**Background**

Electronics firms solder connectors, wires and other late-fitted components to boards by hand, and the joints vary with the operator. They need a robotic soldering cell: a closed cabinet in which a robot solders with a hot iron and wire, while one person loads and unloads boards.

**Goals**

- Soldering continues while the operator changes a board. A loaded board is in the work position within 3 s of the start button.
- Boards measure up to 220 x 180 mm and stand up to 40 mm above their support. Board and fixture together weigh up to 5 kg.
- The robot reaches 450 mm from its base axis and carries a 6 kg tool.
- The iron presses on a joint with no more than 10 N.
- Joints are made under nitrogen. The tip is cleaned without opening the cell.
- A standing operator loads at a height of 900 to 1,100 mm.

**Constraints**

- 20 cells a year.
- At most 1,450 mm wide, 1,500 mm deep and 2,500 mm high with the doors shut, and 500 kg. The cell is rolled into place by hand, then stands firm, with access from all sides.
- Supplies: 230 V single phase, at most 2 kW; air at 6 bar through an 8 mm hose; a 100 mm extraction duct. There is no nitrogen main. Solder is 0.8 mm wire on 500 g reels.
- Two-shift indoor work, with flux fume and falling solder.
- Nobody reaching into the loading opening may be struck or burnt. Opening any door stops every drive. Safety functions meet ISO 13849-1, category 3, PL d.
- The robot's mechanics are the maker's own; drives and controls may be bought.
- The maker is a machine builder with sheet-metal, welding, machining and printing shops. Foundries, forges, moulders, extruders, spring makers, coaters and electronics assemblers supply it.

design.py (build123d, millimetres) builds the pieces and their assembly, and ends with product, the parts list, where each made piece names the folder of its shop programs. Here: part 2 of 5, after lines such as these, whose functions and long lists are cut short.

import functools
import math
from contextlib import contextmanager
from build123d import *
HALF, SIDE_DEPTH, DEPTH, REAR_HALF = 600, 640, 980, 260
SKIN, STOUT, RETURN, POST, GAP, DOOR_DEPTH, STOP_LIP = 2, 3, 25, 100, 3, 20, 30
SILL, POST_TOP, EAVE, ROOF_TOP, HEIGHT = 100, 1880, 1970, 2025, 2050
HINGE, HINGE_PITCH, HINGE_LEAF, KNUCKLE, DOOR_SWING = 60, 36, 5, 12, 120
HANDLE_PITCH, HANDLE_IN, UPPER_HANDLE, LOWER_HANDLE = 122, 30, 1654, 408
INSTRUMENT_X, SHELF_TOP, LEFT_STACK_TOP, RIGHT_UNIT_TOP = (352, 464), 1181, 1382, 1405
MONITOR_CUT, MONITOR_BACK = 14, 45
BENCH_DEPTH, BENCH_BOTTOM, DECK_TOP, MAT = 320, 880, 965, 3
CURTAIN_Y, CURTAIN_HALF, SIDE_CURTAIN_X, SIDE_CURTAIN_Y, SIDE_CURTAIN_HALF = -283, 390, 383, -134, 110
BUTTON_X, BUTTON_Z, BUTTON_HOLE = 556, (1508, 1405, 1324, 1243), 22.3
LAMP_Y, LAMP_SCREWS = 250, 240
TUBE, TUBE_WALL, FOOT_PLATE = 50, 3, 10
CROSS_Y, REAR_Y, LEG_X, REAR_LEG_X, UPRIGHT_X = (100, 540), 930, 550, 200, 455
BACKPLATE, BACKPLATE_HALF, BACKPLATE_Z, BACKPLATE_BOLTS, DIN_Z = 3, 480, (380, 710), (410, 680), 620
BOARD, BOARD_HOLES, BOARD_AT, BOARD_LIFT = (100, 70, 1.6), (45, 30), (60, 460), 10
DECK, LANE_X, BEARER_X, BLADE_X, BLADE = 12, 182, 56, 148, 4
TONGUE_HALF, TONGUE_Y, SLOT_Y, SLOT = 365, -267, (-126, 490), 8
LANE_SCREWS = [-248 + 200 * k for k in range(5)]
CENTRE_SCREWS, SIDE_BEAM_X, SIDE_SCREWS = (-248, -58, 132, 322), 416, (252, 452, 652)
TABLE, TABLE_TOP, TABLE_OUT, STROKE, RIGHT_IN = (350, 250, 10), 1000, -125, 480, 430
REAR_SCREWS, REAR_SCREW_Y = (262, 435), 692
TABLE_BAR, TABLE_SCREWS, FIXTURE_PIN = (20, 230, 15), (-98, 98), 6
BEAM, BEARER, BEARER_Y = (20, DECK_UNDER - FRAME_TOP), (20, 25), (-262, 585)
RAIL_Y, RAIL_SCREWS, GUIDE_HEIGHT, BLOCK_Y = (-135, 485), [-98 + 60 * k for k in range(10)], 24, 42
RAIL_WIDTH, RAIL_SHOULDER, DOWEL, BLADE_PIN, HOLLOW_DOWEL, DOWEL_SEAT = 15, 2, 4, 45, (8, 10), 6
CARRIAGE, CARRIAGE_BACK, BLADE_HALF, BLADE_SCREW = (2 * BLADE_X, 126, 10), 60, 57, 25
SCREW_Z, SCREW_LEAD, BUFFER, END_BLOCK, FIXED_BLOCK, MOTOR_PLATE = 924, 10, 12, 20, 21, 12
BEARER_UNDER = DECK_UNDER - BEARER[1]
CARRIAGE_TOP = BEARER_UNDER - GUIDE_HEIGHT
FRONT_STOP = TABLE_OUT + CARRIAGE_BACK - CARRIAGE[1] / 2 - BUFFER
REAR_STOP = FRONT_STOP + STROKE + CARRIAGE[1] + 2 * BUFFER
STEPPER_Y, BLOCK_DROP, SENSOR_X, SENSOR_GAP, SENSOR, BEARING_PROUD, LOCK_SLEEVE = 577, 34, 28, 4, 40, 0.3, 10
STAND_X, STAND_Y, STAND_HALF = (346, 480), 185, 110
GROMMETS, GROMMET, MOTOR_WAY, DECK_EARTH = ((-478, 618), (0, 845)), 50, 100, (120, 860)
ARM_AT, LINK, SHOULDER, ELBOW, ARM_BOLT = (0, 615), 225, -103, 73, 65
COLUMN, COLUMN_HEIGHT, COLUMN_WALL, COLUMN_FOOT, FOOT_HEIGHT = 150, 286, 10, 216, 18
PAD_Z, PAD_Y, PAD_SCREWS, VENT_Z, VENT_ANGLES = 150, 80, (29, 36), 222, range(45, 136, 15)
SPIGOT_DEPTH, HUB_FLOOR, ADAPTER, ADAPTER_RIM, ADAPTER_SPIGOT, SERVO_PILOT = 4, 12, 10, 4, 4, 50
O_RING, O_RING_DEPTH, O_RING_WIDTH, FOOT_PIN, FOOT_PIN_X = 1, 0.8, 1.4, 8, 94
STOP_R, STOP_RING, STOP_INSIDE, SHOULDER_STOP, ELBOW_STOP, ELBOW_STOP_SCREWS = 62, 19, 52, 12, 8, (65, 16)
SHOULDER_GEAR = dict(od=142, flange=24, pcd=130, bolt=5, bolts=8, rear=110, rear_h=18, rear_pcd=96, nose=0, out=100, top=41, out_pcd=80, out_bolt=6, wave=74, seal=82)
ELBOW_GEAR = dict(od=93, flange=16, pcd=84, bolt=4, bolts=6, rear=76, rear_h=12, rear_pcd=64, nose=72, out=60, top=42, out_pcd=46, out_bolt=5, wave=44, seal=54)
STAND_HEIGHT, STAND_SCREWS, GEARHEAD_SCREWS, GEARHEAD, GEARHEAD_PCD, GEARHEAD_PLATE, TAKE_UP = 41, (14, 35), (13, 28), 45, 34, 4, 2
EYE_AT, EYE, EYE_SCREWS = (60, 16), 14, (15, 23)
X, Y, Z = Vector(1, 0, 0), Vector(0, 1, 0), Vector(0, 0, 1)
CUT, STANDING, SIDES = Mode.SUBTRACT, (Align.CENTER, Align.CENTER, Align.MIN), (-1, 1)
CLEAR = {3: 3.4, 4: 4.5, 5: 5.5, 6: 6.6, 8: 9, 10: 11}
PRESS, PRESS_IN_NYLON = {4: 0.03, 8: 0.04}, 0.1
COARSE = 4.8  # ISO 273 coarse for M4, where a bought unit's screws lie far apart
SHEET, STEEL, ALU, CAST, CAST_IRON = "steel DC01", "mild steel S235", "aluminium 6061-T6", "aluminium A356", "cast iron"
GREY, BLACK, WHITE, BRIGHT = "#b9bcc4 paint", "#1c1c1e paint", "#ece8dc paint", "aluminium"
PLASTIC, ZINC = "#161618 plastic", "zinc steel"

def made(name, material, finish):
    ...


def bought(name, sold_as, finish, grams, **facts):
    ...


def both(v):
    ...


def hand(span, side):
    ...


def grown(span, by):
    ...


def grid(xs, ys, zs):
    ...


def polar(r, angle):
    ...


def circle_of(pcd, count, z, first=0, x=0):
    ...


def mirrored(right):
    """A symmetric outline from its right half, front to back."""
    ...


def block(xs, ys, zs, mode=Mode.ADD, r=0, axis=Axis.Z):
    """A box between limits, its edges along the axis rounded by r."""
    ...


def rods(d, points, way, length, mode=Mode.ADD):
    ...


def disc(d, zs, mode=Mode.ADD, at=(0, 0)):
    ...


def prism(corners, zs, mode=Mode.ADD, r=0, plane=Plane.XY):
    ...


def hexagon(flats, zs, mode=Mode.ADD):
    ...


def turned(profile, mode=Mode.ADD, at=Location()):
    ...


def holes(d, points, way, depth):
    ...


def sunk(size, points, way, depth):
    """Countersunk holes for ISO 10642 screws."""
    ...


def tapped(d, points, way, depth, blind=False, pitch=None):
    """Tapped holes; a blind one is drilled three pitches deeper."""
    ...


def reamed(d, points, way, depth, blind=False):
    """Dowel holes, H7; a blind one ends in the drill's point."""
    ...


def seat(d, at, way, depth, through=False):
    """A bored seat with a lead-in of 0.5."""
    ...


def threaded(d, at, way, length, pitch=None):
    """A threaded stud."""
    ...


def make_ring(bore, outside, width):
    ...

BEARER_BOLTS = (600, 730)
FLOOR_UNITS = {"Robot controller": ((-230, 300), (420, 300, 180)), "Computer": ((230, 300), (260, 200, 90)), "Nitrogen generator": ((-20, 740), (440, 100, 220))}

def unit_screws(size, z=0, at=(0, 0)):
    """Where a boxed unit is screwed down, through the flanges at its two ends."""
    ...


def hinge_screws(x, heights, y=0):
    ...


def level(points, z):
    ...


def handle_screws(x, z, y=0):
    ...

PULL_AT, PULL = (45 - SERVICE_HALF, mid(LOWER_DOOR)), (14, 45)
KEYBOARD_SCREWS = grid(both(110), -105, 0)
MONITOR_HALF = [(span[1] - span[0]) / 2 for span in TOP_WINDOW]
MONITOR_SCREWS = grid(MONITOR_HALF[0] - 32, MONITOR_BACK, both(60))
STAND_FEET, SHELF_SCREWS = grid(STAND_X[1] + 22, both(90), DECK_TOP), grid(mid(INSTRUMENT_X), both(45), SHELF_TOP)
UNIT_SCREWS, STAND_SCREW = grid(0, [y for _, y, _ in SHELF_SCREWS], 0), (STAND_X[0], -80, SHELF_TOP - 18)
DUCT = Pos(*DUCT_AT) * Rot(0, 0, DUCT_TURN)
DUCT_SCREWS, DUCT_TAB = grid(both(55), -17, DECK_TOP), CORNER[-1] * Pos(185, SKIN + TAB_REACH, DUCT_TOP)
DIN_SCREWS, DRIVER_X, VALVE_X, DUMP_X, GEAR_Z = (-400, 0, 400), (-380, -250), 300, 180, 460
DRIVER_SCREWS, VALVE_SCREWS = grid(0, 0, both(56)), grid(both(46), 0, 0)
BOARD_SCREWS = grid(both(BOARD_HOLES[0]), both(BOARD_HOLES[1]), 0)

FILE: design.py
@made("Backplate", "galvanised steel DX51D", ZINC)
def make_backplate():
    points = grid(DIN_SCREWS, 0, DIN_Z) + [(x, 0, GEAR_Z + z) for x in DRIVER_X for _, _, z in DRIVER_SCREWS]
    points += [(at + x, 0, GEAR_Z) for at in (VALVE_X, DUMP_X) for x, _, _ in VALVE_SCREWS] + [(BOARD_AT[0] + u, 0, BOARD_AT[1] + v) for u, v, _ in BOARD_SCREWS]
    with BuildPart() as plate:
        block(both(BACKPLATE_HALF), (0, BACKPLATE), BACKPLATE_Z, r=5, axis=Axis.Y)
        holes(CLEAR[6], grid(both(UPRIGHT_X), 0, BACKPLATE_BOLTS), Y, BACKPLATE)
        tapped(3, points, Y, BACKPLATE)
    return plate.part


@made("Driver board", "FR4", "#1d6b35 plastic")
def make_driver_board():
    with BuildPart() as board:
        block(both(BOARD[0] / 2), both(BOARD[1] / 2), (0, BOARD[2]))
        holes(3.2, BOARD_SCREWS, Z, BOARD[2])
    return board.part


# ---------------------------------------------------------------- cabinet fittings, bought
HINGE_SOLD = "surface hinge 60 x 60 with a stop at 120 degrees, zinc alloy"


def hinge_leaf(side, knuckles):
    r = KNUCKLE / 2
    block(hand((r + 0.2, HINGE / 2), side), (-HINGE_LEAF, 0), both(HINGE / 2), r=2, axis=Axis.Y)
    for zs in knuckles:
        block((0, side * (r + 3)), (-HINGE_LEAF, 0), zs)
        disc(KNUCKLE, zs, at=(0, -r))
    sunk(6, hinge_screws(side * HINGE_PITCH / 2, [0], -HINGE_LEAF), Y, HINGE_LEAF)


@bought("Post leaf", HINGE_SOLD, BLACK, 60, material="zinc")
def make_post_leaf():
    with BuildPart() as leaf:
        hinge_leaf(1, [(-HINGE / 2, -12), (12, HINGE / 2)])
        disc(5, both(HINGE / 2 + 1), at=(0, -KNUCKLE / 2))
    return leaf.part


@bought("Door leaf", HINGE_SOLD, BLACK, 50, material="zinc")
def make_door_leaf():
    with BuildPart() as leaf:
        hinge_leaf(-1, [both(11.95)])
        nose = [(Rot(0, 0, -DOOR_SWING) * Pos(x, y)).position for x, y in ((3, KNUCKLE / 2 - HINGE_LEAF), (9, KNUCKLE / 2 - HINGE_LEAF), (9, -1), (3, -5))]
        prism([(p.X, p.Y - KNUCKLE / 2) for p in nose], both(11.95))  # it meets the other leaf before the door meets a button
        disc(5.1, both(12), CUT, (0, -KNUCKLE / 2))
    return leaf.part


@bought("Handle", "bow handle 122 mm, M6, polyamide", PLASTIC, 40, material="PA6-GF30")
def make_handle():
    half, out = HANDLE_PITCH / 2, 36
    with BuildPart() as handle:
        with BuildLine(Plane.YZ) as bow:
            FilletPolyline((0, -half), (-out, -half), (-out, half), (0, half), radius=16)
        with BuildSketch(Plane.XZ):
            with Locations((0, -half)):
                Circle(7)
        sweep(path=bow.line)
        tapped(6, handle_screws(0, 0), -Y, 14)
    return handle.part


@bought("Door grip", "snap-in recessed grip for a cut-out of 28 x 90 in 2 mm sheet", PLASTIC, 15, material="ABS")
def make_door_grip():
    w, h = PULL
    with BuildPart() as grip:
        block(both(w + 4), (-1.5, 0), both(h + 4), r=8, axis=Axis.Y)
        block(both(w - 0.1), (0, 17), both(h - 0.1), r=6, axis=Axis.Y)
        for s in SIDES:
            prism([(s * (w - 1), SKIN), (s * (w + 0.5), SKIN), (s * (w - 0.1), SKIN + 4), (s * (w - 1), SKIN + 4)][::s], both(10))
        block(both(w - 1.6), (-1.5, 15.5), both(h - 1.6), CUT, 4.5, Axis.Y)
    return grip.part


@bought("Catch", "magnetic catch 16 x 18, M4 stud, 40 N", ZINC, 22, material="steel")
def make_catch():
    with BuildPart() as catch:
        disc(16, (0, DOOR_DEPTH - SKIN))
        threaded(4, (0, 0, 0), -Z, 8)
    return catch.part


SWITCH_LENGTH = 45


@bought("Guard switch", "inductive safety switch M12 x 45, range 4 mm, 24 V, two channels", "#e0b818 plastic", 30)
def make_guard_switch():
    with BuildPart() as switch:
        threaded(12, (0, 0, 0), -Z, SWITCH_LENGTH, 1)
    return switch.part


def barrel(length=40):
    """What a panel device of 22 mm has behind its panel."""
    threaded(22, (0, 0, 0), -Z, 14, 1)
    disc(19, (-length, -14))


BUTTON_SOLD, BUTTON_DEPTH = "illuminated push button 22 mm, 24 V 1 A", 26


@bought("Button", BUTTON_SOLD, "chrome", 35)
def make_button():
    with BuildPart() as button:
        turned([(0, 0), (15, 0), (15, 7), (13, 11), (11, 11), (11, 6), (0, 6)])
        barrel(BUTTON_DEPTH)
    return button.part


def make_lens():
    with BuildPart() as lens:
        turned([(0, 6), (10.9, 6), (10.9, 11), (9, 12), (0, 12.4)])
    return lens.part


for colour, shade in {"Green": "#1c9a4a", "Yellow": "#d8c020", "Red": "#b02020", "Black": "#202226"}.items():
    bought(f"{colour} lens", BUTTON_SOLD, f"{shade} plastic", 3)(make_lens)
LEGEND = 1.5


@bought("Legend plate", "legend holder 30 x 50 for 22 mm buttons", "#8f929c plastic", 3)
def make_legend_plate():
    with BuildPart() as plate:
        block(both(15), (0, 35), (0, LEGEND))
        disc(30, (0, LEGEND))
        block(both(13), (17, 33), (1, LEGEND), CUT)
        disc(BUTTON_HOLE, (0, LEGEND), CUT)
    return plate.part


@bought("Ring nut", "ring nut M22 x 1", PLASTIC, 3)
def make_ring_nut():
    with BuildPart() as nut:
        disc(28, (0, 7))
        tapped(22, [(0, 0, 0)], Z, 7, pitch=1)
    return nut.part


@bought("Emergency stop", "emergency stop button 22 mm, two break contacts, 24 V 2 A", "#d2342a plastic", 70)
def make_emergency_stop():
    with BuildPart() as stop:
        turned([(0, 0), (14, 0), (14, 20), (19, 24), (19, 33), (15, 38), (0, 40)])
        barrel()
    return stop.part


@bought("Stop disc", "yellow backing disc 60 mm for an emergency stop", "#e6d21e plastic", 5)
def make_stop_disc():
    return make_ring(BUTTON_HOLE, 60, LEGEND)


@bought("USB socket", "panel USB socket 22 mm with cap", PLASTIC, 25)
def make_usb_socket():
    with BuildPart() as socket:
        turned([(0, 0), (13.5, 0), (13.5, 6), (10, 14), (0, 14)])
        barrel()
    return socket.part


@bought("Isolator knob", "rotary handle for a load break switch, 22 mm mount", PLASTIC, 70)
def make_isolator_knob():
    with BuildPart() as knob:
        block(both(33), both(33), (0, 8), r=5)
        block(both(30), (-58, 48), (0, 1.5))
        turned([(0, 8), (29, 8), (27, 22), (0, 22)])
        block(both(6), both(27), (22, 36), r=4)
        threaded(22, (0, 0, 0), -Z, 14, 1)
    return knob.part


@bought("Isolator", "load break switch with terminal shrouds, two poles, 230 V 20 A", "#55585c plastic", 130)
def make_isolator():
    with BuildPart() as switch:
        disc(44, (0, 14))
        block(both(20), both(24), (14, 48), r=3)
        tapped(22, [(0, 0, 0)], Z, 13, pitch=1)
    return switch.part


TOWER_SOLD, TOWER_BASE, TOWER_TIER = "signal tower 40 mm, three LED tiers, 24 V 3 W", 119, 35


@bought("Tower base", TOWER_SOLD, "#d4d6da plastic", 130)
def make_tower_base():
    with BuildPart() as base:
        disc(40, (0, TOWER_BASE))
        turned([(19.4, 22), (20, 22), (20, 23), (19.4, 23)], CUT)
        for angle in range(-120, -50, 15):  # the buzzer's slits
            add(Rot(0, 0, angle) * Solid.make_box(4, 2, 8, Plane(origin=(17, -1, 11))), mode=CUT)
        barrel(20)
    return base.part


def make_tower_tier():
    with BuildPart() as tier:
        turned([(0, 0), (19.4, 0), (20, 1), (20, TOWER_TIER - 1), (19.4, TOWER_TIER), (0, TOWER_TIER)])
    return tier.part


for colour, shade in {"Green": "#3ce08c", "Amber": "#c08414", "Red": "#8c1414"}.items():
    bought(f"{colour} tier", TOWER_SOLD, f"{shade} plastic", 25)(make_tower_tier)


@bought("Tower cap", TOWER_SOLD, "#d4d6da plastic", 8)
def make_tower_cap():
    with BuildPart() as cap:
        turned([(0, 0), (20, 0), (20, 8), (18, 10), (0, 10)])
    return cap.part


MONITOR_SOLD = "built-in touch monitor 15 inch with foam gasket, 24 V 20 W"


@bought("Monitor", MONITOR_SOLD, PLASTIC, 3200)
def make_monitor():
    w, h = MONITOR_HALF
    with BuildPart() as monitor:
        block(both(w), (-12, 0), both(h), r=4, axis=Axis.Y)
        block(both(w - MONITOR_CUT - 1), (0, MONITOR_BACK), both(h - MONITOR_CUT - 1))
        block(both(158), (-12, -3), both(120), CUT)
        rods(4, grid(w - 9, -12, [-128 + 16 * k for k in range(6)]), -Y, 1)
        tapped(4, MONITOR_SCREWS + [(-x, y, z) for x, y, z in MONITOR_SCREWS], -Y, 9)
    return monitor.part


@bought("Screen", MONITOR_SOLD, "#7fb4f5 plastic", 400)
def make_screen():
    with BuildPart() as screen:
        block(both(157.5), (-5, -3), both(119.5))
    return screen.part


@bought("Keyboard", "compact wireless keyboard with touch pad", "#232326 plastic", 450)
def make_keyboard():
    with BuildPart() as keyboard:
        block(both(154), (-192, -10), (0, 14), r=8)
        keys = [(19 * (k - 7), -26 - 18 * row, 14) for row in range(6) for k in range(15) if row < 5 or not 3 <= k <= 7]
        with Locations(*keys):
            Box(16, 15, 3.5, align=STANDING)
        block((-84, 8), (-123.5, -108.5), (14, 17.5))
        block((-72, 8), (-170, -130), (13, 14), CUT, 3)
        for xs in ((-72, -33), (-31, 8)):
            block(xs, (-186, -173), (14, 15))
        tapped(4, KEYBOARD_SCREWS, Z, 8)
    return keyboard.part


# The instruments stand about the middle of their shelf, with their fronts toward -y
IRON_UNIT, LEFT_UNITS = "soldering controller with feeder drive and robot interface, 230 V 250 W, with fuse and cut-out", "stacked solder preheater and nitrogen flow controllers, 230 V 60 W"
UNIT_HALF, IRON_FRONT, LEFT_FRONT, UNIT_BACK, LEFT_TIER = 54, 8 - STAND_Y, 28 - STAND_Y, 55, 100  # their backs lie beyond the arm's reach


def instrument(front, zs):
    block(both(UNIT_HALF), (front, UNIT_BACK), zs, r=2, axis=Axis.Y)


def display(front, z):
    """The bezel of a 48 mm temperature controller, with its window and four keys."""
    block((-46, 2), (front - 4, front), (z, z + 48))
    block((-41, -3), (front - 4, front - 3), (z + 16, z + 43), CUT)
    for k in range(4):
        block((-41 + 10 * k, -33 + 10 * k), (front - 5, front - 4), (z + 7, z + 12))


@bought("Iron controller", IRON_UNIT, "#a8a9a6 paint", 3000)
def make_iron_controller():
    with BuildPart() as unit:
        instrument(IRON_FRONT, (0, RIGHT_UNIT_TOP - SHELF_TOP - 2))
        rods(9, [(-30, IRON_FRONT, 140)], -Y, 3)
        tapped(4, UNIT_SCREWS, Z, 8)
    return unit.part


@bought("Iron panel", IRON_UNIT, PLASTIC, 60)
def make_iron_panel():
    """The bezel of its display."""
    with BuildPart() as part:
        display(IRON_FRONT, 160)
    return part.part


@bought("Iron rocker", IRON_UNIT, PLASTIC, 5)
def make_iron_rocker():
    with BuildPart() as rocker:
        block(both(7.5), (-2, 0), both(10.5))
        prism([(-2, -8), (-6, -8), (-3, 0), (-2.5, 8), (-2, 8)], both(5.5), plane=Plane.YZ)
    return rocker.part


@bought("Flow controller", LEFT_UNITS, "#8d8f93 paint", 1500)
def make_flow_controller():
    with BuildPart() as unit:
        instrument(LEFT_FRONT, (0, LEFT_TIER - 2))
        block(both(40), (LEFT_FRONT + 10, UNIT_BACK - 10), (LEFT_TIER - 2, LEFT_TIER))
        block((-42, 36), (LEFT_FRONT - 5, LEFT_FRONT), (62, 92), r=2, axis=Axis.Y)
        block((-27, 2), (LEFT_FRONT - 5, LEFT_FRONT - 4), (71, 85), CUT)
        rods(14, [(23, LEFT_FRONT - 5, 76)], -Y, 7)
        tapped(4, UNIT_SCREWS, Z, 8)
    return unit.part


@bought("Preheat controller", LEFT_UNITS, "#8d8f93 paint", 1500)
def make_preheat_controller():
    with BuildPart() as unit:
        instrument(LEFT_FRONT, (0, LEFT_TIER))
        rods(9, [(-24, LEFT_FRONT, 30)], -Y, 4)
        block((14, 29), (LEFT_FRONT - 4, LEFT_FRONT), (58, 80))
    return unit.part


@bought("Preheat panel", LEFT_UNITS, "#5a1214 plastic", 60)
def make_preheat_panel():
    with BuildPart() as part:
        display(LEFT_FRONT, 46)
    return part.part


def make_emitter(half):
    top = DECK_TOP - MAT - SKIN - 2 - BENCH_BOTTOM - SKIN
    with BuildPart() as emitter:
        block(both(half), both(10), (top - 32, top), r=2, axis=Axis.X)
        rods(16, grid(both(half - 50), 0, 0), Z, top - 32)
        tapped(4, grid(both(half - 50), 0, 0), Z, 10)
    return emitter.part


def make_receiver(half):
    with BuildPart() as receiver:
        block(both(half), both(10), (-38, 0), r=2, axis=Axis.X)
        tapped(4, grid(both(half - 50), 0, 0), -Z, 10)
    return receiver.part


for length, half in {"Long": CURTAIN_HALF, "Short": SIDE_CURTAIN_HALF}.items():
    bought(f"{length} emitter", f"safety light curtain emitter {2 * half} mm with brackets, 24 V 3 W", "#d8c422 paint", 2 * half)(functools.partial(make_emitter, half))
    bought(f"{length} receiver", f"safety light curtain receiver {2 * half} mm, type 4, cascadable, two safety outputs, 24 V 3 W", "#2c2c20 plastic", 2 * half)(functools.partial(make_receiver, half))


@bought("Work lamp", "LED machine lamp 560 mm, 24 V 12 W", "#f4f2e8 plastic", 450)
def make_work_lamp():
    with BuildPart() as lamp:
        block(both(LAMP_SCREWS + 40), both(20), (-28, 0), r=8, axis=Axis.X)
        tapped(4, grid(both(LAMP_SCREWS), 0, 0), -Z, 10)
    return lamp.part


FOOT_SOLD, CASTOR_SOLD = "levelling foot 85 mm, M16, 10 kN", "swivel castor 75 mm with brake, stem M12 x 25, 150 kg"


@bought("Foot pad", FOOT_SOLD, PLASTIC, 110, material="PA6-GF30")
def make_foot_pad():
    with BuildPart() as pad:
        turned([(0, 0), (42.5, 0), (42.5, 12), (36, 20), (15, 32), (0, 32)])
    return pad.part


@bought("Foot stem", FOOT_SOLD, ZINC, 180, material="steel")
def make_foot_stem():
    with BuildPart() as stem:
        hexagon(19, (32, 46))
        threaded(16, (0, 0, 46), Z, 85)
    return stem.part


CASTOR_TRAIL, CASTOR_WHEEL, CASTOR_AXLE = 28, 75, 39


@bought("Castor fork", CASTOR_SOLD, ZINC, 350, material="steel")
def make_castor_fork():
    with BuildPart() as fork:
        prism([(-28, 88), (30, 88), (CASTOR_TRAIL + 11, CASTOR_AXLE - 9), (CASTOR_TRAIL - 9, CASTOR_AXLE - 9), (-28, 76)], both(19), r=4, plane=Plane.XZ)
        block((-40, 60), both(16), (0, 84), CUT)
        disc(60, (86, SILL))
        prism([(24, 88), (24, 84), (60, 80), (82, 64), (84, 67), (62, 84)], both(16), plane=Plane.XZ)
        rods(10, [(CASTOR_TRAIL, -22, CASTOR_AXLE)], Y, 44)
        threaded(12, (0, 0, SILL), Z, 25)
    return fork.part


@bought("Castor wheel", CASTOR_SOLD, "#8a8c90 plastic", 130, material="PA6")
def make_castor_wheel():
    r = CASTOR_WHEEL / 2
    with BuildPart() as wheel:
        turned([(5.05, -15.9), (11, -15.9), (12, -10), (r - 8, -10), (r - 7, -13), (r - 2, -13), (r, -9), (r, 9), (r - 2, 13), (r - 7, 13), (r - 8, 10), (12, 10), (11, 15.9), (5.05, 15.9)])
    return wheel.part


# ---------------------------------------------------------------- control gear, bought
def make_boxed_unit(size, screw=4, well=None, sockets=0):
    w, d, h = size
    with BuildPart() as unit:
        block(both(w / 2), both(d / 2), (0, h), r=3)
        block(both(w / 2 + 17), both(min(d / 2 - 5, 60)), (0, 3))
        if well:
            block(both(well[0] / 2), both(well[1] / 2), (h - well[2], h), CUT, 3)
        else:
            for k in range(sockets):
                block((w / 2 - 40 - 30 * k, w / 2 - 20 - 30 * k), (-d / 2 - 8, -d / 2), (h - 45, h - 20), r=2, axis=Axis.Y)
        holes(COARSE if w > 400 else CLEAR[screw], unit_screws(size, 3), -Z, 3)
    return unit.part


for name, sold_as, grams, sockets in [("Robot controller", "four-axis servo controller with a two-channel safe stop input, 230 V 1050 W, with fan", 20000, 8),
                                      ("Computer", "fanless industrial PC with two Ethernet ports, 24 V 40 W", 4000, 5), ("Nitrogen generator", "membrane nitrogen generator, 2 l/min", 8000, 2)]:
    bought(name, sold_as, "#5c6068 paint", grams)(functools.partial(make_boxed_unit, FLOOR_UNITS[name][1], sockets=sockets))

# Units on the deck: place, size, the well that the tip dips into, name, colour, mass
DECK_UNITS = {"Air cleaner": (Pos(185, 650) * Rot(0, 0, 90), (120, 70, 80), (30, 30, 55), "air blow tip cleaner", "#c8b060 paint", 600),
              "Brush cleaner": (Pos(365, 560) * Rot(0, 0, 90), (80, 80, 95), (46, 24, 30), "rotary brush tip cleaner, 24 V 5 W", BLACK, 600),
              "Tip calibrator": (Pos(330, 690), (50, 50, 60), (20, 20, 12), "three-pad tip calibrator, 24 V 1 W", BRIGHT, 300),
              "Air regulator": (Pos(-505, 370) * Rot(0, 0, 90), (45, 45, 150), (10, 10, 10), "air filter regulator with a lockable shut-off, 6 bar, on its stand", BLACK, 400)}
for name, (_, size, well, sold_as, finish, grams) in DECK_UNITS.items():
    bought(name, sold_as, finish, grams)(functools.partial(make_boxed_unit, size, 4, well))


@bought("DIN rail", "top hat rail TS 35 x 7.5, slotted, 840 mm", ZINC, 280, material="steel")
def make_din_rail():
    with BuildPart() as part:
        section = [(0, 13.5), (-6.5, 13.5), (-6.5, 17.5), (-7.5, 17.5), (-7.5, 12.5), (-1, 12.5)]
        prism(section + [(y, -z) for y, z in reversed(section)], both(420), plane=Plane.YZ)
        with BuildSketch(Plane.XZ) as slots:
            with Locations(*grid(DIN_SCREWS, 0, 0)):
                SlotOverall(12, CLEAR[3])
        extrude(slots.sketch, 1, dir=-Y, mode=CUT)
    return part.part


# Name: x on the rail, width, height, depth, what it is, colour, mass
DIN_GEAR = {"Terminals": (-340, 100, 56, 50, "row of 16 terminal blocks with earth terminals, 230 V 24 A", "#8a8d90", 220),
            "PLC": (-205, 130, 90, 75, "PLC with two pulse outputs, 24 V 12 W", "#4a5058", 450),
            "Safety relay": (-105, 45, 100, 115, "configurable safety relay, category 3, PL d, with two-channel inputs and outputs, reset and feedback inputs, 24 V 5 W", "#e0b818", 260),
            "Arm contactor": (-45, 45, 77, 86, "contactor with mirror contact, 230 V 12 A, coil 24 V 3 W", "#d8d8d4", 350),
            "Shuttle contactor": (10, 45, 77, 86, "contactor with mirror contact, 48 V DC 16 A, coil 24 V 3 W", "#d8d8d4", 330),
            "Process contactor": (312, 45, 77, 86, "three-pole contactor with mirror contact, 230 V 9 A, coil 24 V 3 W", "#d8d8d4", 330),
            "Fuse terminals": (57, 44, 72, 60, "row of 7 fuse terminals with a 0 V level, 24 V 10 A, with fuses of 1 to 4 A", "#8a8d90", 140),
            "Control supply": (115, 60, 125, 115, "power supply 230 V to 24 V 10 A", "#a4a8ac", 900),
            "Stepper supply": (195, 65, 125, 115, "power supply 230 V to 48 V 5 A", "#a4a8ac", 1000),
            "Breaker": (400, 36, 85, 70, "circuit breaker with RCD, two poles, 230 V 16 A", "#e4e4e0", 220)}
SECOND_CONTACTOR = 46  # a second process contactor stands beside the first, in series with it


def make_din_case(width, height, depth):
    with BuildPart() as case:
        block(both(width / 2), (-2, 18 - depth), both(height / 2))
        block(both(width / 2), (18 - depth, -depth), both(22))
        block(both(width / 2), (-7.5, -6.5), both(17.5), CUT)  # clips on a TS 35 rail
        block(both(width / 2), (-6.5, 0), both(17), CUT)
    return case.part


for name, (_, width, height, depth, sold_as, shade, grams) in DIN_GEAR.items():
    bought(name, sold_as + ", finger-safe IP20, clips on a DIN rail", f"{shade} plastic", grams)(functools.partial(make_din_case, width, height, depth))


@bought("Stepper driver", "stepper driver with two-channel safe torque off, 48 V 4.2 A", BLACK, 280)
def make_stepper_driver():
    with BuildPart() as driver:
        block(both(17), (-3, 0), both(61))
        block(both(17), (-76, -3), both(49))
        block(both(6), (-88, -76), both(40))
        holes(CLEAR[3], [(x, -3, z) for x, _, z in DRIVER_SCREWS], Y, 3)
    return driver.part


@bought("Valve block", "manifold with three 5/2 solenoid valves, 24 V 1 W each, and a 1.5 to 6 bar regulator on the first", "#c4c6c8 plastic", 350)
def make_valve_block():
    with BuildPart() as valves:
        block(both(52), (-3, 0), both(25))
        block(both(38), (-22, -3), both(25))
        for x in (-24, 0, 24):
            block(grown((x, x), 9), (-50, -22), (-25, 50), r=2)
        holes(CLEAR[3], [(x, -3, z) for x, _, z in VALVE_SCREWS], Y, 3)
    return valves.part


@bought("Dump valve", "two-channel monitored exhaust valve, 3/2, vents when off, with silencer, 24 V 2 W", "#c4c6c8 plastic", 450)
def make_dump_valve():
    with BuildPart() as valve:
        block(both(52), (-3, 0), both(20))
        block(both(36), (-45, -3), both(20), r=3)
        for x in both(17):
            block(grown((x, x), 11), (-38, -10), (20, 55), r=2)
        disc(20, (-55, -20), at=(0, -24))
        holes(CLEAR[3], [(x, -3, z) for x, _, z in VALVE_SCREWS], Y, 3)
    return valve.part


@bought("Board spacer", "hexagon spacer M3 x 10, male and female", "brass", 2, material="brass")
def make_board_spacer():
    with BuildPart() as spacer:
        hexagon(5.5, (0, BOARD_LIFT))
        threaded(3, (0, 0, 0), -Z, 6)
        tapped(3, [(0, 0, BOARD_LIFT)], -Z, 7)
    return spacer.part


GLAND_FLATS, GLAND_HEIGHT, GLAND_THREAD, LINE, LINE_PCD, CONDUIT, BUNDLE, LOOM = {20: 24, 25: 32, 32: 36}, 24, 11, 3, 12, 28.5, 21, 12


def make_gland(size, bore, points=((0, 0, -GLAND_THREAD),), conduit=0):
    """Its seal is drawn closed on what it grips; a conduit ends on a shoulder."""
    r = GLAND_FLATS[size] / 2 - 1
    with BuildPart() as gland:
        hexagon(GLAND_FLATS[size], (0, 6))
        turned([(0, 6), (r, 6), (r, 18), (r - (1 if conduit else 2.5), GLAND_HEIGHT), (0, GLAND_HEIGHT)])
        threaded(size, (0, 0, 0), -Z, GLAND_THREAD, 1.5)
        rods(bore + 0.1, points, Z, GLAND_THREAD + GLAND_HEIGHT, CUT)
        if conduit:
            disc(conduit + 0.1, (6, GLAND_HEIGHT), CUT)
    return gland.part


bought("Gland", "cable gland M20 x 1.5, for 6 to 12 mm", PLASTIC, 12)(functools.partial(make_gland, 20, LOOM))
bought("Conduit gland", "swivel conduit gland M32 x 1.5, in which a 28.5 mm corrugated conduit turns freely", PLASTIC, 28)(functools.partial(make_gland, 32, BUNDLE + 2, conduit=CONDUIT))
bought("Line gland", "cable gland M25 x 1.5, with a seal for eight lines of 3 mm", PLASTIC, 20)(functools.partial(make_gland, 25, LINE, circle_of(LINE_PCD, 8, -GLAND_THREAD)))


@bought("Air inlet", "bulkhead push-in fitting M20 x 1.5, for 8 mm hose", "chrome", 45, material="brass")
def make_air_inlet():
    with BuildPart() as fitting:
        hexagon(GLAND_FLATS[20], (0, 6))
        disc(15, (6, 16))
        threaded(20, (0, 0, 0), -Z, GLAND_THREAD, 1.5)
        disc(8.1, (-GLAND_THREAD, 16), CUT)
    return fitting.part


def make_grommet(hole, wall, bore):
    r = hole / 2
    with BuildPart() as grommet:
        turned([(bore / 2, 2), (r + 3, 2), (r + 3, 0), (r, 0), (r, -wall), (r + 0.8, -wall), (r - 0.5, -wall - 2.5), (bore / 2, -wall - 2.5)])
    return grommet.part


bought("Deck grommet", "snap-in grommet for a 50 mm hole in 12 mm plate", "black rubber", 14, material="rubber")(functools.partial(make_grommet, GROMMET, DECK, GROMMET - 8))
bought("Grommet", "snap-in grommet for a 14 mm hole in 2 mm sheet", "black rubber", 1, material="rubber")(functools.partial(make_grommet, EYE, SKIN, EYE - 4))


@bought("Mains inlet", "panel plug M20 for the mains lead, three poles, 230 V 16 A", PLASTIC, 45)
def make_mains_inlet():
    with BuildPart() as inlet:
        disc(28, (0, 22))
        disc(21, (6, 22), CUT)
        rods(3, circle_of(11, 3, 6), Z, 13)
        threaded(20, (0, 0, 0), -Z, GLAND_THREAD, 1.5)
    return inlet.part


@bought("Earth lug", "ring terminal M4 with a toothed lock washer, for the earth wire", "brass", 1, material="brass")
def make_earth_lug():
    with BuildPart() as lug:
        disc(9, (0, 1))
        block((0, 16), both(2.5), (0, 1))
        block((8, 16), both(2.5), (0, 5))
        disc(4.3, (0, 1), CUT)
    return lug.part


def make_gland_nut(size):
    with BuildPart() as nut:
        hexagon(GLAND_FLATS[size], (0, 6))
        tapped(size, [(0, 0, 0)], Z, 6, pitch=1.5)
    return nut.part


for size in GLAND_FLATS:
    bought(f"Gland nut M{size}", f"lock nut M{size} x 1.5", PLASTIC, 3)(functools.partial(make_gland_nut, size))


# ---------------------------------------------------------------- deck and shuttles
def placed(place, points):
    return [tuple(Plane(place).from_local_coords(p)) for p in points]


LANES = {"left": (-LANE_X, 0), "right": (LANE_X, RIGHT_IN)}
STANDS = {1: Pos(0, STAND_Y), -1: Pos(0, STAND_Y) * Rot(0, 0, 180)}
DECK_SCREWS = grid([s * LANE_X + x for s in SIDES for x in both(BEARER_X)], LANE_SCREWS, 0) + grid(0, CENTRE_SCREWS, 0) + grid(both(SIDE_BEAM_X), SIDE_SCREWS, 0)
REAR_BOLTS = grid([s * x for s in SIDES for x in REAR_SCREWS], REAR_SCREW_Y, 0)
ARM_BOLTS, FOOT_PINS = grid(both(ARM_BOLT), both(ARM_BOLT), 0), grid(both(FOOT_PIN_X), 0, 0)
BEAM_SCREW_DEPTH = 15


@made("Deck", ALU, "#26241f paint")
def make_deck():
    edge = RETURN + 2
    with BuildPart() as deck:
        prism(mirrored([(TONGUE_HALF, TONGUE_Y), (TONGUE_HALF, 55), (HALF - edge, 55), (HALF - edge, SIDE_DEPTH - 12), (REAR_HALF - 12, DEPTH - edge)]), (-DECK, 0), r=3)
        for x in (s * LANE_X + b for s in SIDES for b in both(BLADE_X + BLADE / 2)):
            block(grown((x, x), SLOT / 2 + 0.5), SLOT_Y, (-DECK, 0), CUT, 4)
        holes(CLEAR[8], DECK_SCREWS + REAR_BOLTS, -Z, DECK)
        reamed(FOOT_PIN, placed(Pos(*ARM_AT), FOOT_PINS), -Z, DECK)  # the arm's datum
        holes(CLEAR[10], placed(Pos(*ARM_AT), ARM_BOLTS), -Z, DECK)
        holes(GROMMET, [(*at, 0) for at in GROMMETS], -Z, DECK)
        holes(MOTOR_WAY, [(*ARM_AT, 0)], -Z, DECK)  # cools the shoulder motor, and lets it out downward
        tapped(4, [(*DECK_EARTH, 0)], -Z, DECK)
        tapped(6, level([p for place in STANDS.values() for p in placed(place, STAND_FEET)], 0), -Z, DECK)
        tapped(5, level(placed(DUCT, DUCT_SCREWS), 0), -Z, DECK)
        tapped(4, [p for place, size, *_ in DECK_UNITS.values() for p in placed(place, unit_screws(size))], -Z, DECK)
    return deck.part


def beam(ys, deck_screws, frame_bolts, size=8):
    with BuildPart() as bar:
        block(both(BEAM[0] / 2), ys, (-BEAM[1], 0))
        tapped(size, grid(0, deck_screws, 0), -Z, 2 * size + 4, True)
        tapped(8, grid(0, frame_bolts, -BEAM[1]), Z, 22, True)
    return bar.part


@made("Centre beam", ALU, BRIGHT)
def make_centre_beam():
    return beam((BEARER_Y[0], CROSS_Y[1] + TUBE / 2), CENTRE_SCREWS, CROSS_Y)


@made("Side beam", ALU, BRIGHT)
def make_side_beam():
    return beam((CROSS_Y[0] - TUBE / 2, SIDE_SCREWS[-1] + 20), SIDE_SCREWS, CROSS_Y)

@made("Arm beam", ALU, BRIGHT)
def make_arm_beam():
    return beam((CROSS_Y[1] - TUBE / 2, BEARER_BOLTS[1] + 25), [ARM_AT[1] + y for y in both(ARM_BOLT)], BEARER_BOLTS, 10)


@made("Rear beam", ALU, BRIGHT)
def make_rear_beam():  # it stiffens the deck under the tip's cleaners and calibrator
    with BuildPart() as bar:
        block(grown(REAR_SCREWS, 20), both(BEARER[0] / 2), (-BEARER[1], 0))
        tapped(8, grid(REAR_SCREWS, 0, 0), -Z, BEAM_SCREW_DEPTH, True)
    return bar.part


HANGER_Y = (FRONT_STOP - END_BLOCK / 2, REAR_STOP + FIXED_BLOCK / 2, STEPPER_Y - MOTOR_PLATE + END_BLOCK / 2)


@made("Rail bearer", ALU, BRIGHT)
def make_rail_bearer():  # its underside is milled, with a shoulder that the size 15 rail is pushed against
    with BuildPart() as bar:
        block(both(BEARER[0] / 2), BEARER_Y, (-BEARER[1], 0))
        block((RAIL_WIDTH / 2, BEARER[0] / 2), RAIL_Y, (-BEARER[1] - RAIL_SHOULDER, -BEARER[1]))
        tapped(8, grid(0, LANE_SCREWS, 0), -Z, BEAM_SCREW_DEPTH, True)
        tapped(4, grid(0, RAIL_SCREWS, -BEARER[1]), Z, 11, True)
        tapped(5, grid(0, HANGER_Y, -BEARER[1]), Z, 18.5, True)
        for at in grid(0, HANGER_Y, -BEARER[1]):  # in one set-up with the shoulder, so that the screw lies parallel to the rail
            seat(HOLLOW_DOWEL[0] - PRESS[HOLLOW_DOWEL[0]], at, Z, HOLLOW_DOWEL[1] / 2)
    return bar.part


# The pieces that hang across the bearers are drawn about the screw's axis, which is their Z; their Y is up
EAR = BEARER_UNDER - SCREW_Z
STOP_V = CARRIAGE_TOP - CARRIAGE[2] / 2 - SCREW_Z
RETAINER_SCREWS = grid(both(17), both(12), 0)
NEMA23, NEMA17, SLEEVE_BORE, MOTOR_BAY = 47.14, 31, 12.05, 68
BEARING_FLOOR = FIXED_BLOCK + BEARING_PROUD - 2 * 8  # the two bearings stand proud, so that the retainer clamps them


def hanger(thickness):
    wide, neck = BEARER_X + BEARER[0] / 2, BEARER_X - BEARER[0] / 2 - 6
    prism(mirrored([(wide, -BLOCK_DROP), (wide, EAR), (neck, EAR), (neck, 28)]), (0, thickness), r=5)
    holes(CLEAR[5], grid(both(BEARER_X), -BLOCK_DROP, thickness / 2), Y, BLOCK_DROP + EAR)
    reamed(HOLLOW_DOWEL[0], [(BEARER_X, EAR, thickness / 2)], -Y, DOWEL_SEAT, True)  # on the side of the lane's datum


def lane_stop(thickness):
    tapped(4, [(-SENSOR_X, STOP_V, thickness)], -Z, thickness)
    tapped(8, [(SENSOR_X, STOP_V, thickness)], -Z, thickness, pitch=1)


@made("Front bearing block", ALU, BRIGHT)
def make_front_bearing_block():
    with BuildPart() as part:
        hanger(END_BLOCK)
        seat(26, (0, 0, END_BLOCK), -Z, END_BLOCK, True)
        lane_stop(END_BLOCK)
    return part.part


@made("Rear bearing block", ALU, BRIGHT)
def make_rear_bearing_block():
    with BuildPart() as part:
        hanger(FIXED_BLOCK)
        seat(28, (0, 0, FIXED_BLOCK), -Z, FIXED_BLOCK - BEARING_FLOOR)
        holes(23, [(0, 0, BEARING_FLOOR)], -Z, BEARING_FLOOR)
        tapped(4, level(RETAINER_SCREWS, FIXED_BLOCK), -Z, 10, True)
        lane_stop(FIXED_BLOCK)
    return part.part


@made("Bearing retainer", STEEL, ZINC)
def make_bearing_retainer():
    with BuildPart() as plate:
        block(both(24), both(18), (0, STOUT), r=4)
        holes(23, [(0, 0, 0)], Z, STOUT)
        holes(CLEAR[4], RETAINER_SCREWS, Z, STOUT)
    return plate.part


@made("Lock sleeve", "free-cutting steel 11SMnPb30", "blackened steel")
def make_lock_sleeve():
    return make_ring(SLEEVE_BORE, 17, LOCK_SLEEVE)


@made("Stepper plate", ALU, BRIGHT)
def make_stepper_plate():
    with BuildPart() as part:
        hanger(END_BLOCK)
        block(both(MOTOR_BAY / 2), both(BLOCK_DROP), (MOTOR_PLATE, END_BLOCK), CUT)  # the ears stay thick, round their screws and the dowel
        seat(38.15, (0, 0, MOTOR_PLATE), -Z, MOTOR_PLATE, True)  # NEMA 23
        tapped(4, grid(both(NEMA23 / 2), both(NEMA23 / 2), MOTOR_PLATE), -Z, MOTOR_PLATE)
    return part.part


NUT_HOUSING, NUT_FLANGE_SCREWS, HOUSING_SCREWS = (28, 20, 40), circle_of(38, 4, 0, 45), (21, (22, 33))


@made("Nut housing", ALU, BRIGHT)
def make_nut_housing():
    w, h, length = NUT_HOUSING
    with BuildPart() as part:
        block(both(w), both(h), (-length, 0), r=2)
        seat(28.05, (0, 0, 0), -Z, length, True)
        tapped(5, NUT_FLANGE_SCREWS, -Z, 12, True)
        tapped(5, grid(both(HOUSING_SCREWS[0]), -h, [-z for z in HOUSING_SCREWS[1]]), Y, 12, True)
    return part.part


HOUSING_Y = 8 - CARRIAGE[1] / 2
BLOCK_SCREWS = grid([x + dx for x in both(BEARER_X) for dx in both(13)], both(BLOCK_Y), 0)
HOUSING_BOLTS = grid(both(HOUSING_SCREWS[0]), [HOUSING_Y + y for y in HOUSING_SCREWS[1]], 0)
BLADE_SCREW_Z = (CARRIAGE_TOP - CARRIAGE[2] / 2, TABLE_TOP - TABLE[2] - TABLE_BAR[2] / 2)


@made("Carriage", ALU, BRIGHT)
def make_carriage():
    w, length, t = CARRIAGE
    with BuildPart() as plate:
        block(both(w / 2), both(length / 2), (-t, 0), r=3)
        holes(CLEAR[4], BLOCK_SCREWS, -Z, t)
        holes(CLEAR[5], HOUSING_BOLTS, -Z, t)
        for s in SIDES:
            tapped(5, grid(s * w / 2, both(BLADE_SCREW), -t / 2), X * -s, 14, True)
            reamed(DOWEL, grid(s * w / 2, both(BLADE_PIN), -t / 2), X * -s, 9, True)
    return plate.part


@made("Blade", STEEL, "blackened steel")
def make_blade():
    with BuildPart() as blade:
        block(both(BLADE / 2), both(BLADE_HALF), (CARRIAGE_TOP - CARRIAGE[2] - 3, TABLE_TOP - TABLE[2] - 0.5), r=3, axis=Axis.X)
        holes(CLEAR[5], grid(-BLADE / 2, both(BLADE_SCREW), BLADE_SCREW_Z), X, BLADE)
        reamed(DOWEL, grid(-BLADE / 2, both(BLADE_PIN), BLADE_SCREW_Z), X, BLADE)  # dowels keep the table level
    return blade.part


@made("Table bar", ALU, BRIGHT)
def make_table_bar():
    w, length, h = TABLE_BAR
    with BuildPart() as bar:
        block(both(w / 2), both(length / 2), both(h / 2))
        tapped(5, grid(0, TABLE_SCREWS, h / 2), -Z, h)
        tapped(5, grid(w / 2, [CARRIAGE_BACK + y for y in both(BLADE_SCREW)], 0), -X, w)
        reamed(DOWEL, grid(w / 2, [CARRIAGE_BACK + y for y in both(BLADE_PIN)], 0), -X, w)
    return bar.part


TABLE_BOLTS = grid(both(BLADE_X - TABLE_BAR[0] / 2), TABLE_SCREWS, 0)


@made("Table", ALU, BRIGHT)
def make_table():
    w, length, t = TABLE
    with BuildPart() as table:
        block(both(w / 2), both(length / 2), (-t, 0), r=3)
        sunk(5, TABLE_BOLTS, -Z, t)
        reamed(FIXTURE_PIN, grid(both(BLADE_X - TABLE_BAR[0] / 2), 0, 0), -Z, t)  # for the two pins of each product's own fixture
    return table.part


GUIDE_SOLD, RAIL_HEIGHT, BLOCK_HALF = "linear guide, size 15, rail 620 mm with two short sealed blocks", 12.5, 20


def rail_section(play):
    half = RAIL_WIDTH / 2 + play
    return mirrored([(half, 0), (half, -5.5), (half - 2, -7.5), (half, -9.5), (half, -RAIL_HEIGHT - play)])


@bought("Guide rail", GUIDE_SOLD, "steel", 780, material="steel")
def make_guide_rail():
    with BuildPart() as part:
        prism(rail_section(0), hand(RAIL_Y, -1), plane=Plane.XZ)
        holes(CLEAR[4], grid(0, RAIL_SCREWS, 0), -Z, RAIL_HEIGHT)
        rods(7.5, grid(0, RAIL_SCREWS, -RAIL_HEIGHT), Z, 5.5, CUT)
    return part.part


@bought("Guide block", GUIDE_SOLD, "steel", 90, material="steel")
def make_guide_block():
    with BuildPart() as part:
        block(both(17), both(BLOCK_HALF), (-GUIDE_HEIGHT, -4.5))
        prism(rail_section(0.03), both(BLOCK_HALF), CUT, plane=Plane.XZ)
        tapped(4, grid(both(13), 0, -GUIDE_HEIGHT), Z, 7.5)
    return part.part


SCREW_SOLD = "ball screw 16 x 10 with flanged nut, ends machined for BK12 and BF12"
FRONT_BEARING, REAR_BEARING = FRONT_STOP - 10, REAR_STOP + BEARING_FLOOR
BK12, COUPLING_Y = (25, 14, 15), STEPPER_Y - 41.5  # lengths of the fixed end's seat, thread and stub; both clamp screws lie ahead of the motor's plate


@bought("Ball screw", SCREW_SOLD, "steel", 1050, material="steel")
def make_ball_screw():
    with BuildPart() as screw:
        disc(10, (FRONT_BEARING - 11, FRONT_BEARING))
        turned([(4.8, FRONT_BEARING - 9.1), (5, FRONT_BEARING - 9.1), (5, FRONT_BEARING - 8), (4.8, FRONT_BEARING - 8)], CUT)
        disc(16, (FRONT_BEARING, REAR_BEARING))
        disc(12, (REAR_BEARING, REAR_BEARING + BK12[0]))
        threaded(12, (0, 0, REAR_BEARING + BK12[0]), Z, BK12[1], 1)
        disc(10, (REAR_BEARING + sum(BK12[:2]), REAR_BEARING + sum(BK12)))
    return screw.part


@bought("Circlip", "circlip DIN 471, 10 x 1", "blackened steel", 0.4, material="spring steel", flexible=True)
def make_circlip():
    with BuildPart() as clip:
        disc(13.2, (0, 1))
        disc(9.6, (0, 1), CUT)
        block((0, 7), both(0.8), (0, 1), CUT)
    return clip.part


@bought("Lock nut", "self-locking bearing nut M12 x 1", "blackened steel", 14, material="steel")
def make_lock_nut():
    with BuildPart() as nut:
        disc(22, (0, 8))
        block(both(9.5), both(11), (0, 8), Mode.INTERSECT)
        tapped(12, [(0, 0, 0)], Z, 8, pitch=1)
    return nut.part


@bought("Ball nut", SCREW_SOLD, "steel", 230, material="steel")
def make_ball_nut():
    with BuildPart() as nut:
        disc(48, (0, 10))
        block(both(24), both(19.5), (0, 10), Mode.INTERSECT)
        disc(28, (-47, 0))
        disc(16.1, (-47, 10), CUT)
        holes(CLEAR[5], NUT_FLANGE_SCREWS, Z, 10)
    return nut.part


@bought("Coupling", "bellows coupling 25 x 30 with clamp hubs, 10 to 8 mm", BRIGHT, 30, material="aluminium")
def make_coupling():
    with BuildPart() as coupling:
        turned([(5, 0), (12.5, 0), (12.5, 10), (11, 10), (11, 20), (12.5, 20), (12.5, 30), (4, 30), (4, 15), (5, 15)])
        rods(5, grid(8.5, 4, (4, 26)), Y, 10, CUT)  # where the key meets the clamp screws
    return coupling.part


@bought("Buffer", "polyurethane buffer 16 x 12, M4 stud", "black rubber", 5)
def make_buffer():
    with BuildPart() as buffer:
        disc(16, (0, BUFFER))
        threaded(4, (0, 0, 0), -Z, 10)
    return buffer.part


@bought("Lane sensor", "inductive sensor M8 x 40, all metals, range 6 mm, 24 V 0.2 W", "chrome", 15)
def make_lane_sensor():  # it stands further back than the buffer yields
    with BuildPart() as sensor:
        threaded(8, (0, 0, BUFFER - SENSOR_GAP), -Z, SENSOR, 1)
    return sensor.part


# ---------------------------------------------------------------- motors and reducers, bought
MOTOR_SOCKET, SERVO_LENGTH = (7, 9, 12), {"Shoulder": 110, "Elbow": 85, "Lift": 112, "Roll": 112}


def motor(name, sold_as, grams, square, length, pilot, shaft, bolt, screws, flat=True, end_tap=False, tapped_face=False, sockets=False):
    """A motor as two pieces; its flange face is z = 0, and its shaft points to +z."""
    half, (d, reach), drum = square / 2, shaft, 0.5 * square

    def make_case():
        with BuildPart() as case:
            block(both(half), both(half), (-6, 0), r=4)
            corner = 0.1 * square if tapped_face else 0.34 * square
            prism([(half - corner, -half), (half, corner - half), (half, half - corner), (half - corner, half), (corner - half, half), (-half, half - corner), (-half, corner - half), (corner - half, -half)], (-length, -6))
            disc(pilot[0], (0, pilot[1]))
            for y in both(MOTOR_SOCKET[1]) if sockets else ():  # keyed, for power and encoder
                block(both(MOTOR_SOCKET[0]), grown((y, y), 6), (-length - MOTOR_SOCKET[2], -length), r=2, axis=Axis.X)
            disc(d + 0.06, (8 - length, pilot[1]), CUT)
            disc(drum + 0.6, (0.35 * -length - 15.05, -11.95), CUT)
            if tapped_face:
                tapped(bolt, screws, -Z, 6)
            else:
                holes(CLEAR[bolt], screws, -Z, 6)
        return case.part

    def make_rotor():
        with BuildPart() as rotor:
            disc(d, (9 - length, reach))
            disc(drum, (0.35 * -length - 15, -12))
            if flat:
                block((d / 2 - (1 if d > 10 else 0.5), d), both(d), (pilot[1] + 1, reach), CUT)
            if end_tap:
                tapped(5, [(0, 0, reach)], -Z, 12)
        return rotor.part

    bought(f"{name} motor", sold_as, BLACK, round(0.85 * grams))(make_case)
    bought(f"{name} rotor", sold_as, "steel", round(0.15 * grams), material="steel")(make_rotor)


SERVO60, SERVO40 = circle_of(70, 4, 0, 45), circle_of(46, 2, 0, 45)
STEPPER_SCREWS, FEED_SCREWS = grid(both(NEMA23 / 2), both(NEMA23 / 2), 0), grid(both(NEMA17 / 2), both(NEMA17 / 2), 0)
motor("Shoulder", "AC servomotor 400 W 200 V, 1.27 N m, absolute encoder, shaft seal", 1400, 60, SERVO_LENGTH["Shoulder"], (SERVO_PILOT, 3), (14, 30), 5, SERVO60, end_tap=True, sockets=True)
motor("Elbow", "AC servomotor 200 W 200 V, 0.64 N m, absolute encoder, shaft seal", 1000, 60, SERVO_LENGTH["Elbow"], (SERVO_PILOT, 3), (14, 30), 5, SERVO60, end_tap=True, sockets=True)
motor("Lift", "AC servomotor 100 W 200 V, 0.32 N m, absolute encoder, 24 V spring-applied brake", 750, 40, SERVO_LENGTH["Lift"], (30, 2.5), (8, 25), 4, SERVO40, sockets=True)
motor("Roll", "AC servomotor 100 W 200 V, 0.32 N m, absolute encoder and 24 V spring-applied brake", 750, 40, SERVO_LENGTH["Roll"], (30, 2.5), (8, 25), 4, SERVO40, sockets=True)
motor("Shuttle", "stepper motor NEMA 23, 1.9 N m, 48 V 3 A", 1100, 56.4, 76, (38.1, 1.6), (8, 21), 4, STEPPER_SCREWS, flat=False)
motor("Feed", "stepper motor NEMA 17, 0.28 N m, 24 V 1.2 A", 240, 42, 36, (22, 2), (5, 20), 3, FEED_SCREWS, tapped_face=True)


def d_bore(d, zs):
    """A bore with a flat, for a motor's shaft."""
    with BuildSketch(Plane.XY.offset(zs[0])) as section:
        Circle(d / 2)
        with Locations((d - (1 if d > 10 else 0.5), 0)):
            Rectangle(d, d, mode=CUT)
    extrude(section.sketch, zs[1] - zs[0], mode=CUT)


def flange_bolts(gear, z, x=0):
    return circle_of(gear["pcd"], gear["bolts"], z, 180 / gear["bolts"], x)


def output_bolts(gear, z, x=0):
    return circle_of(gear["out_pcd"], gear["bolts"], z, 0, x)


def input_bore(gear):
    return gear["wave"] + 5


def reducer(name, sold_as, grams, gear):
    """A strain wave unit as three pieces; z = 0 is the motor's side of its flange, and the output lies toward +z."""
    back, wave, out, flange, top = -gear["rear_h"], gear["wave"] / 2, gear["out"] / 2, gear["flange"], gear["top"]
    web, mouth = back + 30 - ADAPTER, back + ADAPTER_SPIGOT + 1
    face = flange + (6 if gear["nose"] else 0)
    race = (flange - 6, flange - 1) if gear["nose"] else (flange - 9, flange - 3)

    def make_housing():
        with BuildPart() as housing:
            disc(gear["od"], (0, flange))
            turned([(0, back), (gear["rear"] / 2 - 0.5, back), (gear["rear"] / 2, back + 0.5), (gear["rear"] / 2, 0), (0, 0)])
            if gear["nose"]:
                disc(gear["nose"], (flange, face))
            seat(input_bore(gear), (0, 0, back), Z, face - back, True)
            groove = gear["seal"] / 2
            turned([(groove, back), (groove + O_RING_WIDTH, back), (groove + O_RING_WIDTH, back + O_RING_DEPTH), (groove, back + O_RING_DEPTH)], CUT)
            disc(2 * out + 0.06, (race[0] - 0.05, face), CUT)
            disc(2 * out + 6.06, grown(race, 0.05), CUT)
            holes(CLEAR[gear["bolt"]], flange_bolts(gear, 0), Z, flange)
            tapped(4, circle_of(gear["rear_pcd"], 4, back), Z, 9)
        return housing.part

    def make_output():
        with BuildPart() as output:
            turned([(wave + 0.3, mouth), (wave + 2.2, mouth), (wave + 2.2, race[0]), (out + 3, race[0]), (out + 3, race[1]), (out, race[1]), (out, top - 0.5), (out - 0.5, top),
                    (10, top), (10, web + 13), (wave + 0.3, web + 13)])
            tapped(gear["out_bolt"], output_bolts(gear, top), -Z, 14)
        return output.part

    def make_wave():
        with BuildPart() as generator:
            disc(2 * wave, (mouth, web + 6))
            d_bore(14, (mouth, web))
            holes(CLEAR[5], [(0, 0, web)], Z, 6)
        return generator.part

    for part, make, share in (("reducer", make_housing, 0.55), ("flexspline", make_output, 0.35), ("wave generator", make_wave, 0.1)):
        bought(f"{name} {part}", sold_as, "chrome", round(share * grams), material="steel")(make)


reducer("Shoulder", "strain wave reducer, size 32, 80:1, with crossed roller bearing and seal", 3200, SHOULDER_GEAR)
reducer("Elbow", "strain wave reducer, size 20, 50:1, with crossed roller bearing and seal", 1000, ELBOW_GEAR)


@bought("Sealing cap", "sealing cap 20 x 4 for a bore, NBR", "black rubber", 2, material="rubber NBR")
def make_sealing_cap():
    with BuildPart() as cap:
        turned([(0, 0), (10.1, 0), (10.1, -3.5), (9.6, -4), (8.5, -4), (8.5, -1.5), (0, -1.5)])
    return cap.part


GEARHEAD_SOLD, GEARHEAD_TAPS = "planetary gearbox, size 40, 5:1, with a clamping input hub", circle_of(GEARHEAD_PCD, 4, 0, 45)
HUB_SCREW_X, HUB_SCREW_SEAT, HUB_SCREW_Z, HUB_SLIT = -7.5, 3, 10.5 - GEARHEAD, 0.8


@bought("Roll gearhead", GEARHEAD_SOLD, BRIGHT, 240)
def make_roll_gearhead():
    with BuildPart() as case:
        disc(40, (16 - GEARHEAD, 0))
        block(both(21), both(21), (-GEARHEAD, 16 - GEARHEAD), r=4)
        disc(26, (0, 2))
        disc(10.06, (-6, 2), CUT)
        disc(24.06, (-GEARHEAD + 5, -5.95), CUT)
        disc(30.05, (-GEARHEAD, -GEARHEAD + 5), CUT)
        rods(6, [(HUB_SCREW_X, 0, HUB_SCREW_Z)], Y, 21, CUT)  # where the key meets the hub's clamp screw
        tapped(4, GEARHEAD_TAPS, -Z, 8)
        tapped(4, level(SERVO40, -GEARHEAD), Z, 9)
    return case.part


@bought("Roll carrier", GEARHEAD_SOLD, "steel", 70, material="steel")
def make_roll_carrier():
    with BuildPart() as carrier:
        disc(24, (-16, -6))
        disc(10, (-6, 26))
        block((4.5, 6), both(5), (3, 26), CUT)
    return carrier.part


@bought("Roll sun", GEARHEAD_SOLD, "steel", 40, material="steel")
def make_roll_sun():
    with BuildPart() as sun:
        disc(24, (-GEARHEAD + 6, -16.1))
        d_bore(8, (-GEARHEAD + 6, -GEARHEAD + 26))
        block((-12, 0), both(HUB_SLIT / 2), grown((HUB_SCREW_Z,) * 2, 4.5), CUT)
        block((-12, 0), both(12), (HUB_SCREW_Z + 4.5, HUB_SCREW_Z + 4.5 + HUB_SLIT), CUT)
        rods(5.7, [(HUB_SCREW_X, HUB_SCREW_SEAT, HUB_SCREW_Z)], Y, 9, CUT)
        holes(CLEAR[3], [(HUB_SCREW_X, 0, HUB_SCREW_Z)], Y, HUB_SCREW_SEAT)
        tapped(3, [(HUB_SCREW_X, -HUB_SLIT / 2, HUB_SCREW_Z)], -Y, 11)
    return sun.part


# ---------------------------------------------------------------- arm
PAD_BOLTS = grid(both(PAD_SCREWS[0]), PAD_Y, [PAD_Z + z for z in both(PAD_SCREWS[1])])
COLUMN_BORE, COLUMN_COLLAR = COLUMN / 2 - COLUMN_WALL, 22


def column_pad(body):
    """The pad for the connector box, blended into the column."""
    with BuildSketch(Plane(origin=(0, PAD_Y, PAD_Z), x_dir=X, z_dir=-Y)) as pad:
        RectangleRounded(2 * PAD_SCREWS[0] + 18, 2 * PAD_SCREWS[1] + 24, 8)
    extrude(pad.sketch, 20, taper=-3)
    on_column = lambda edge: all(abs(math.hypot((edge @ f).X, (edge @ f).Y) - COLUMN / 2) < 0.01 and (edge @ f).Y > COLUMN / 4 for f in (0, 0.5, 1))
    fillet(body.edges().filter_by_position(Axis.Z, PAD_Z - 60, PAD_Z + 60).filter_by(on_column), 3)


COLUMN_NECK, COLUMN_FILLET = SHOULDER_GEAR["rear"] / 2 - 2, 6


def column_core(beyond=0):
    top = COLUMN_HEIGHT
    return [(0, -beyond), (COLUMN_BORE, -beyond), (COLUMN_BORE, top - COLUMN_COLLAR - 24), (COLUMN_NECK, top - COLUMN_COLLAR), (COLUMN_NECK, top + beyond), (0, top + beyond)]


@made("Column", CAST_IRON, WHITE)
def make_column():
    r, foot, top = COLUMN / 2, COLUMN_FOOT / 2, COLUMN_HEIGHT
    with BuildPart() as column:
        turned([(0, 0), (foot, 0), (foot, FOOT_HEIGHT), (r, FOOT_HEIGHT), (r, top), (0, top)])
        fillet(column.edges().filter_by(GeomType.CIRCLE).group_by(Axis.Z)[1].sort_by(SortBy.RADIUS)[0], COLUMN_FILLET)
        column_pad(column)
        turned(column_core(), CUT)
        seat(SHOULDER_GEAR["rear"] + 0.05, (0, 0, top), -Z, COLUMN_COLLAR + 5, True)
        holes(CLEAR[10], ARM_BOLTS, Z, FOOT_HEIGHT)
        reamed(FOOT_PIN, FOOT_PINS, Z, FOOT_HEIGHT)
        tapped(5, flange_bolts(SHOULDER_GEAR, top), -Z, 13, True)
        tapped(4, PAD_BOLTS, -Y, 9, True)
        holes(24, [(0, PAD_Y, PAD_Z)], -Y, 18)
        for angle in VENT_ANGLES:
            holes(10, [(*polar(r, angle), VENT_Z)], -Vector(polar(1, angle)), COLUMN_WALL + 1)
    return column.part


BOX_DEPTH, BOX_HALF, BOX_GLAND_Y, BOX_INLETS, BOX_FOOT = 70, (38, 50), 36, (-29, 0, 29), 8
LIMITER, LIMITER_HEAD = 6, (8.5, 1)


@bought("Box sleeve", "headed compression limiter sleeve 6 x 8, for an M4 screw", "brass", 1.2, material="brass")
def make_box_sleeve():  # the screw tightens on it, and not on the nylon
    bore, r, (head, high) = CLEAR[4] / 2, LIMITER / 2, LIMITER_HEAD
    with BuildPart() as sleeve:
        turned([(bore, 0), (r - 0.3, 0), (r, 0.5), (r, BOX_FOOT), (head / 2, BOX_FOOT), (head / 2, BOX_FOOT + high), (bore, BOX_FOOT + high)])
    return sleeve.part


@made("Connector box", "PA12", WHITE)
def make_connector_box():
    w, h = BOX_HALF
    with BuildPart() as box:
        block(both(w), (0, BOX_DEPTH), both(h), r=8, axis=Axis.Y)
        block(both(w - 3), (0, BOX_DEPTH - 3), both(h - 3), CUT, 5, Axis.Y)
        posts = grid(both(PAD_SCREWS[0]), 0, both(PAD_SCREWS[1]))
        rods(14, posts, Y, BOX_DEPTH - 3)
        rods(9, [(x, BOX_FOOT, z) for x, _, z in posts], Y, BOX_DEPTH, CUT)
        holes(LIMITER - PRESS_IN_NYLON, posts, Y, BOX_FOOT)
        holes(32.4, [(0, BOX_GLAND_Y, h)], -Z, 3)
        holes(20.4, grid(0, BOX_DEPTH, BOX_INLETS), -Y, 3)
    return box.part


MOTOR_SEAT, PILOT_PLAY, SEAL_SEAT = SERVO_PILOT + 0.02, 0.02, SERVO_PILOT + 2 * O_RING_WIDTH


def adapter(gear, outside, pilot, tap_depth):
    """It centres the motor on the reducer to 0.02. pilot: the profile of its face toward the reducer, from the bore outward."""
    r, floor = MOTOR_SEAT / 2, ADAPTER - O_RING_DEPTH
    with BuildPart() as plate:
        turned([*pilot, (outside / 2, ADAPTER), (SEAL_SEAT / 2, ADAPTER), (SEAL_SEAT / 2, floor), (r + 0.3, floor), (r, floor - 0.3)])  # 60 mm servo flange
        sunk(4, circle_of(gear["rear_pcd"], 4, ADAPTER), -Z, ADAPTER)
        tapped(5, level(SERVO60, ADAPTER), -Z, tap_depth, tap_depth < ADAPTER)
    return plate.part


SHOULDER_DISC, SHOULDER_PILOT = SHOULDER_GEAR["rear"] - 2, input_bore(SHOULDER_GEAR) - PILOT_PLAY
ELBOW_DISC, ELBOW_PILOT = ELBOW_GEAR["rear"] + 10, ELBOW_GEAR["rear"] + PILOT_PLAY


@made("Shoulder adapter", ALU, BRIGHT)
def make_shoulder_adapter():  # its spigot enters the reducer
    r, z = SHOULDER_PILOT / 2, -ADAPTER_SPIGOT
    return adapter(SHOULDER_GEAR, SHOULDER_DISC, [(MOTOR_SEAT / 2, z), (r - 0.5, z), (r, z + 0.5), (r, 0), (SHOULDER_DISC / 2, 0)], 9)


@made("Elbow adapter", ALU, BRIGHT)
def make_elbow_adapter():  # its rim fits over the reducer
    r, z = ELBOW_PILOT / 2, -ADAPTER_RIM
    return adapter(ELBOW_GEAR, ELBOW_DISC, [(MOTOR_SEAT / 2, 0), (r, 0), (r, z + 0.5), (r + 0.5, z), (ELBOW_DISC / 2, z)], ADAPTER)


# Each link carries a screw whose head, in a ring of polyurethane, meets a steel sector at both ends of the range
STOP_LEAD = math.degrees(math.asin(STOP_RING / 2 / STOP_R))
SHOULDER_STOP_BOLTS = [p for p in flange_bolts(SHOULDER_GEAR, 0) if p[1] > abs(p[0])]
ELBOW_STOP_BOLTS = grid(-ELBOW_STOP_SCREWS[0], both(ELBOW_STOP_SCREWS[1]), 0)
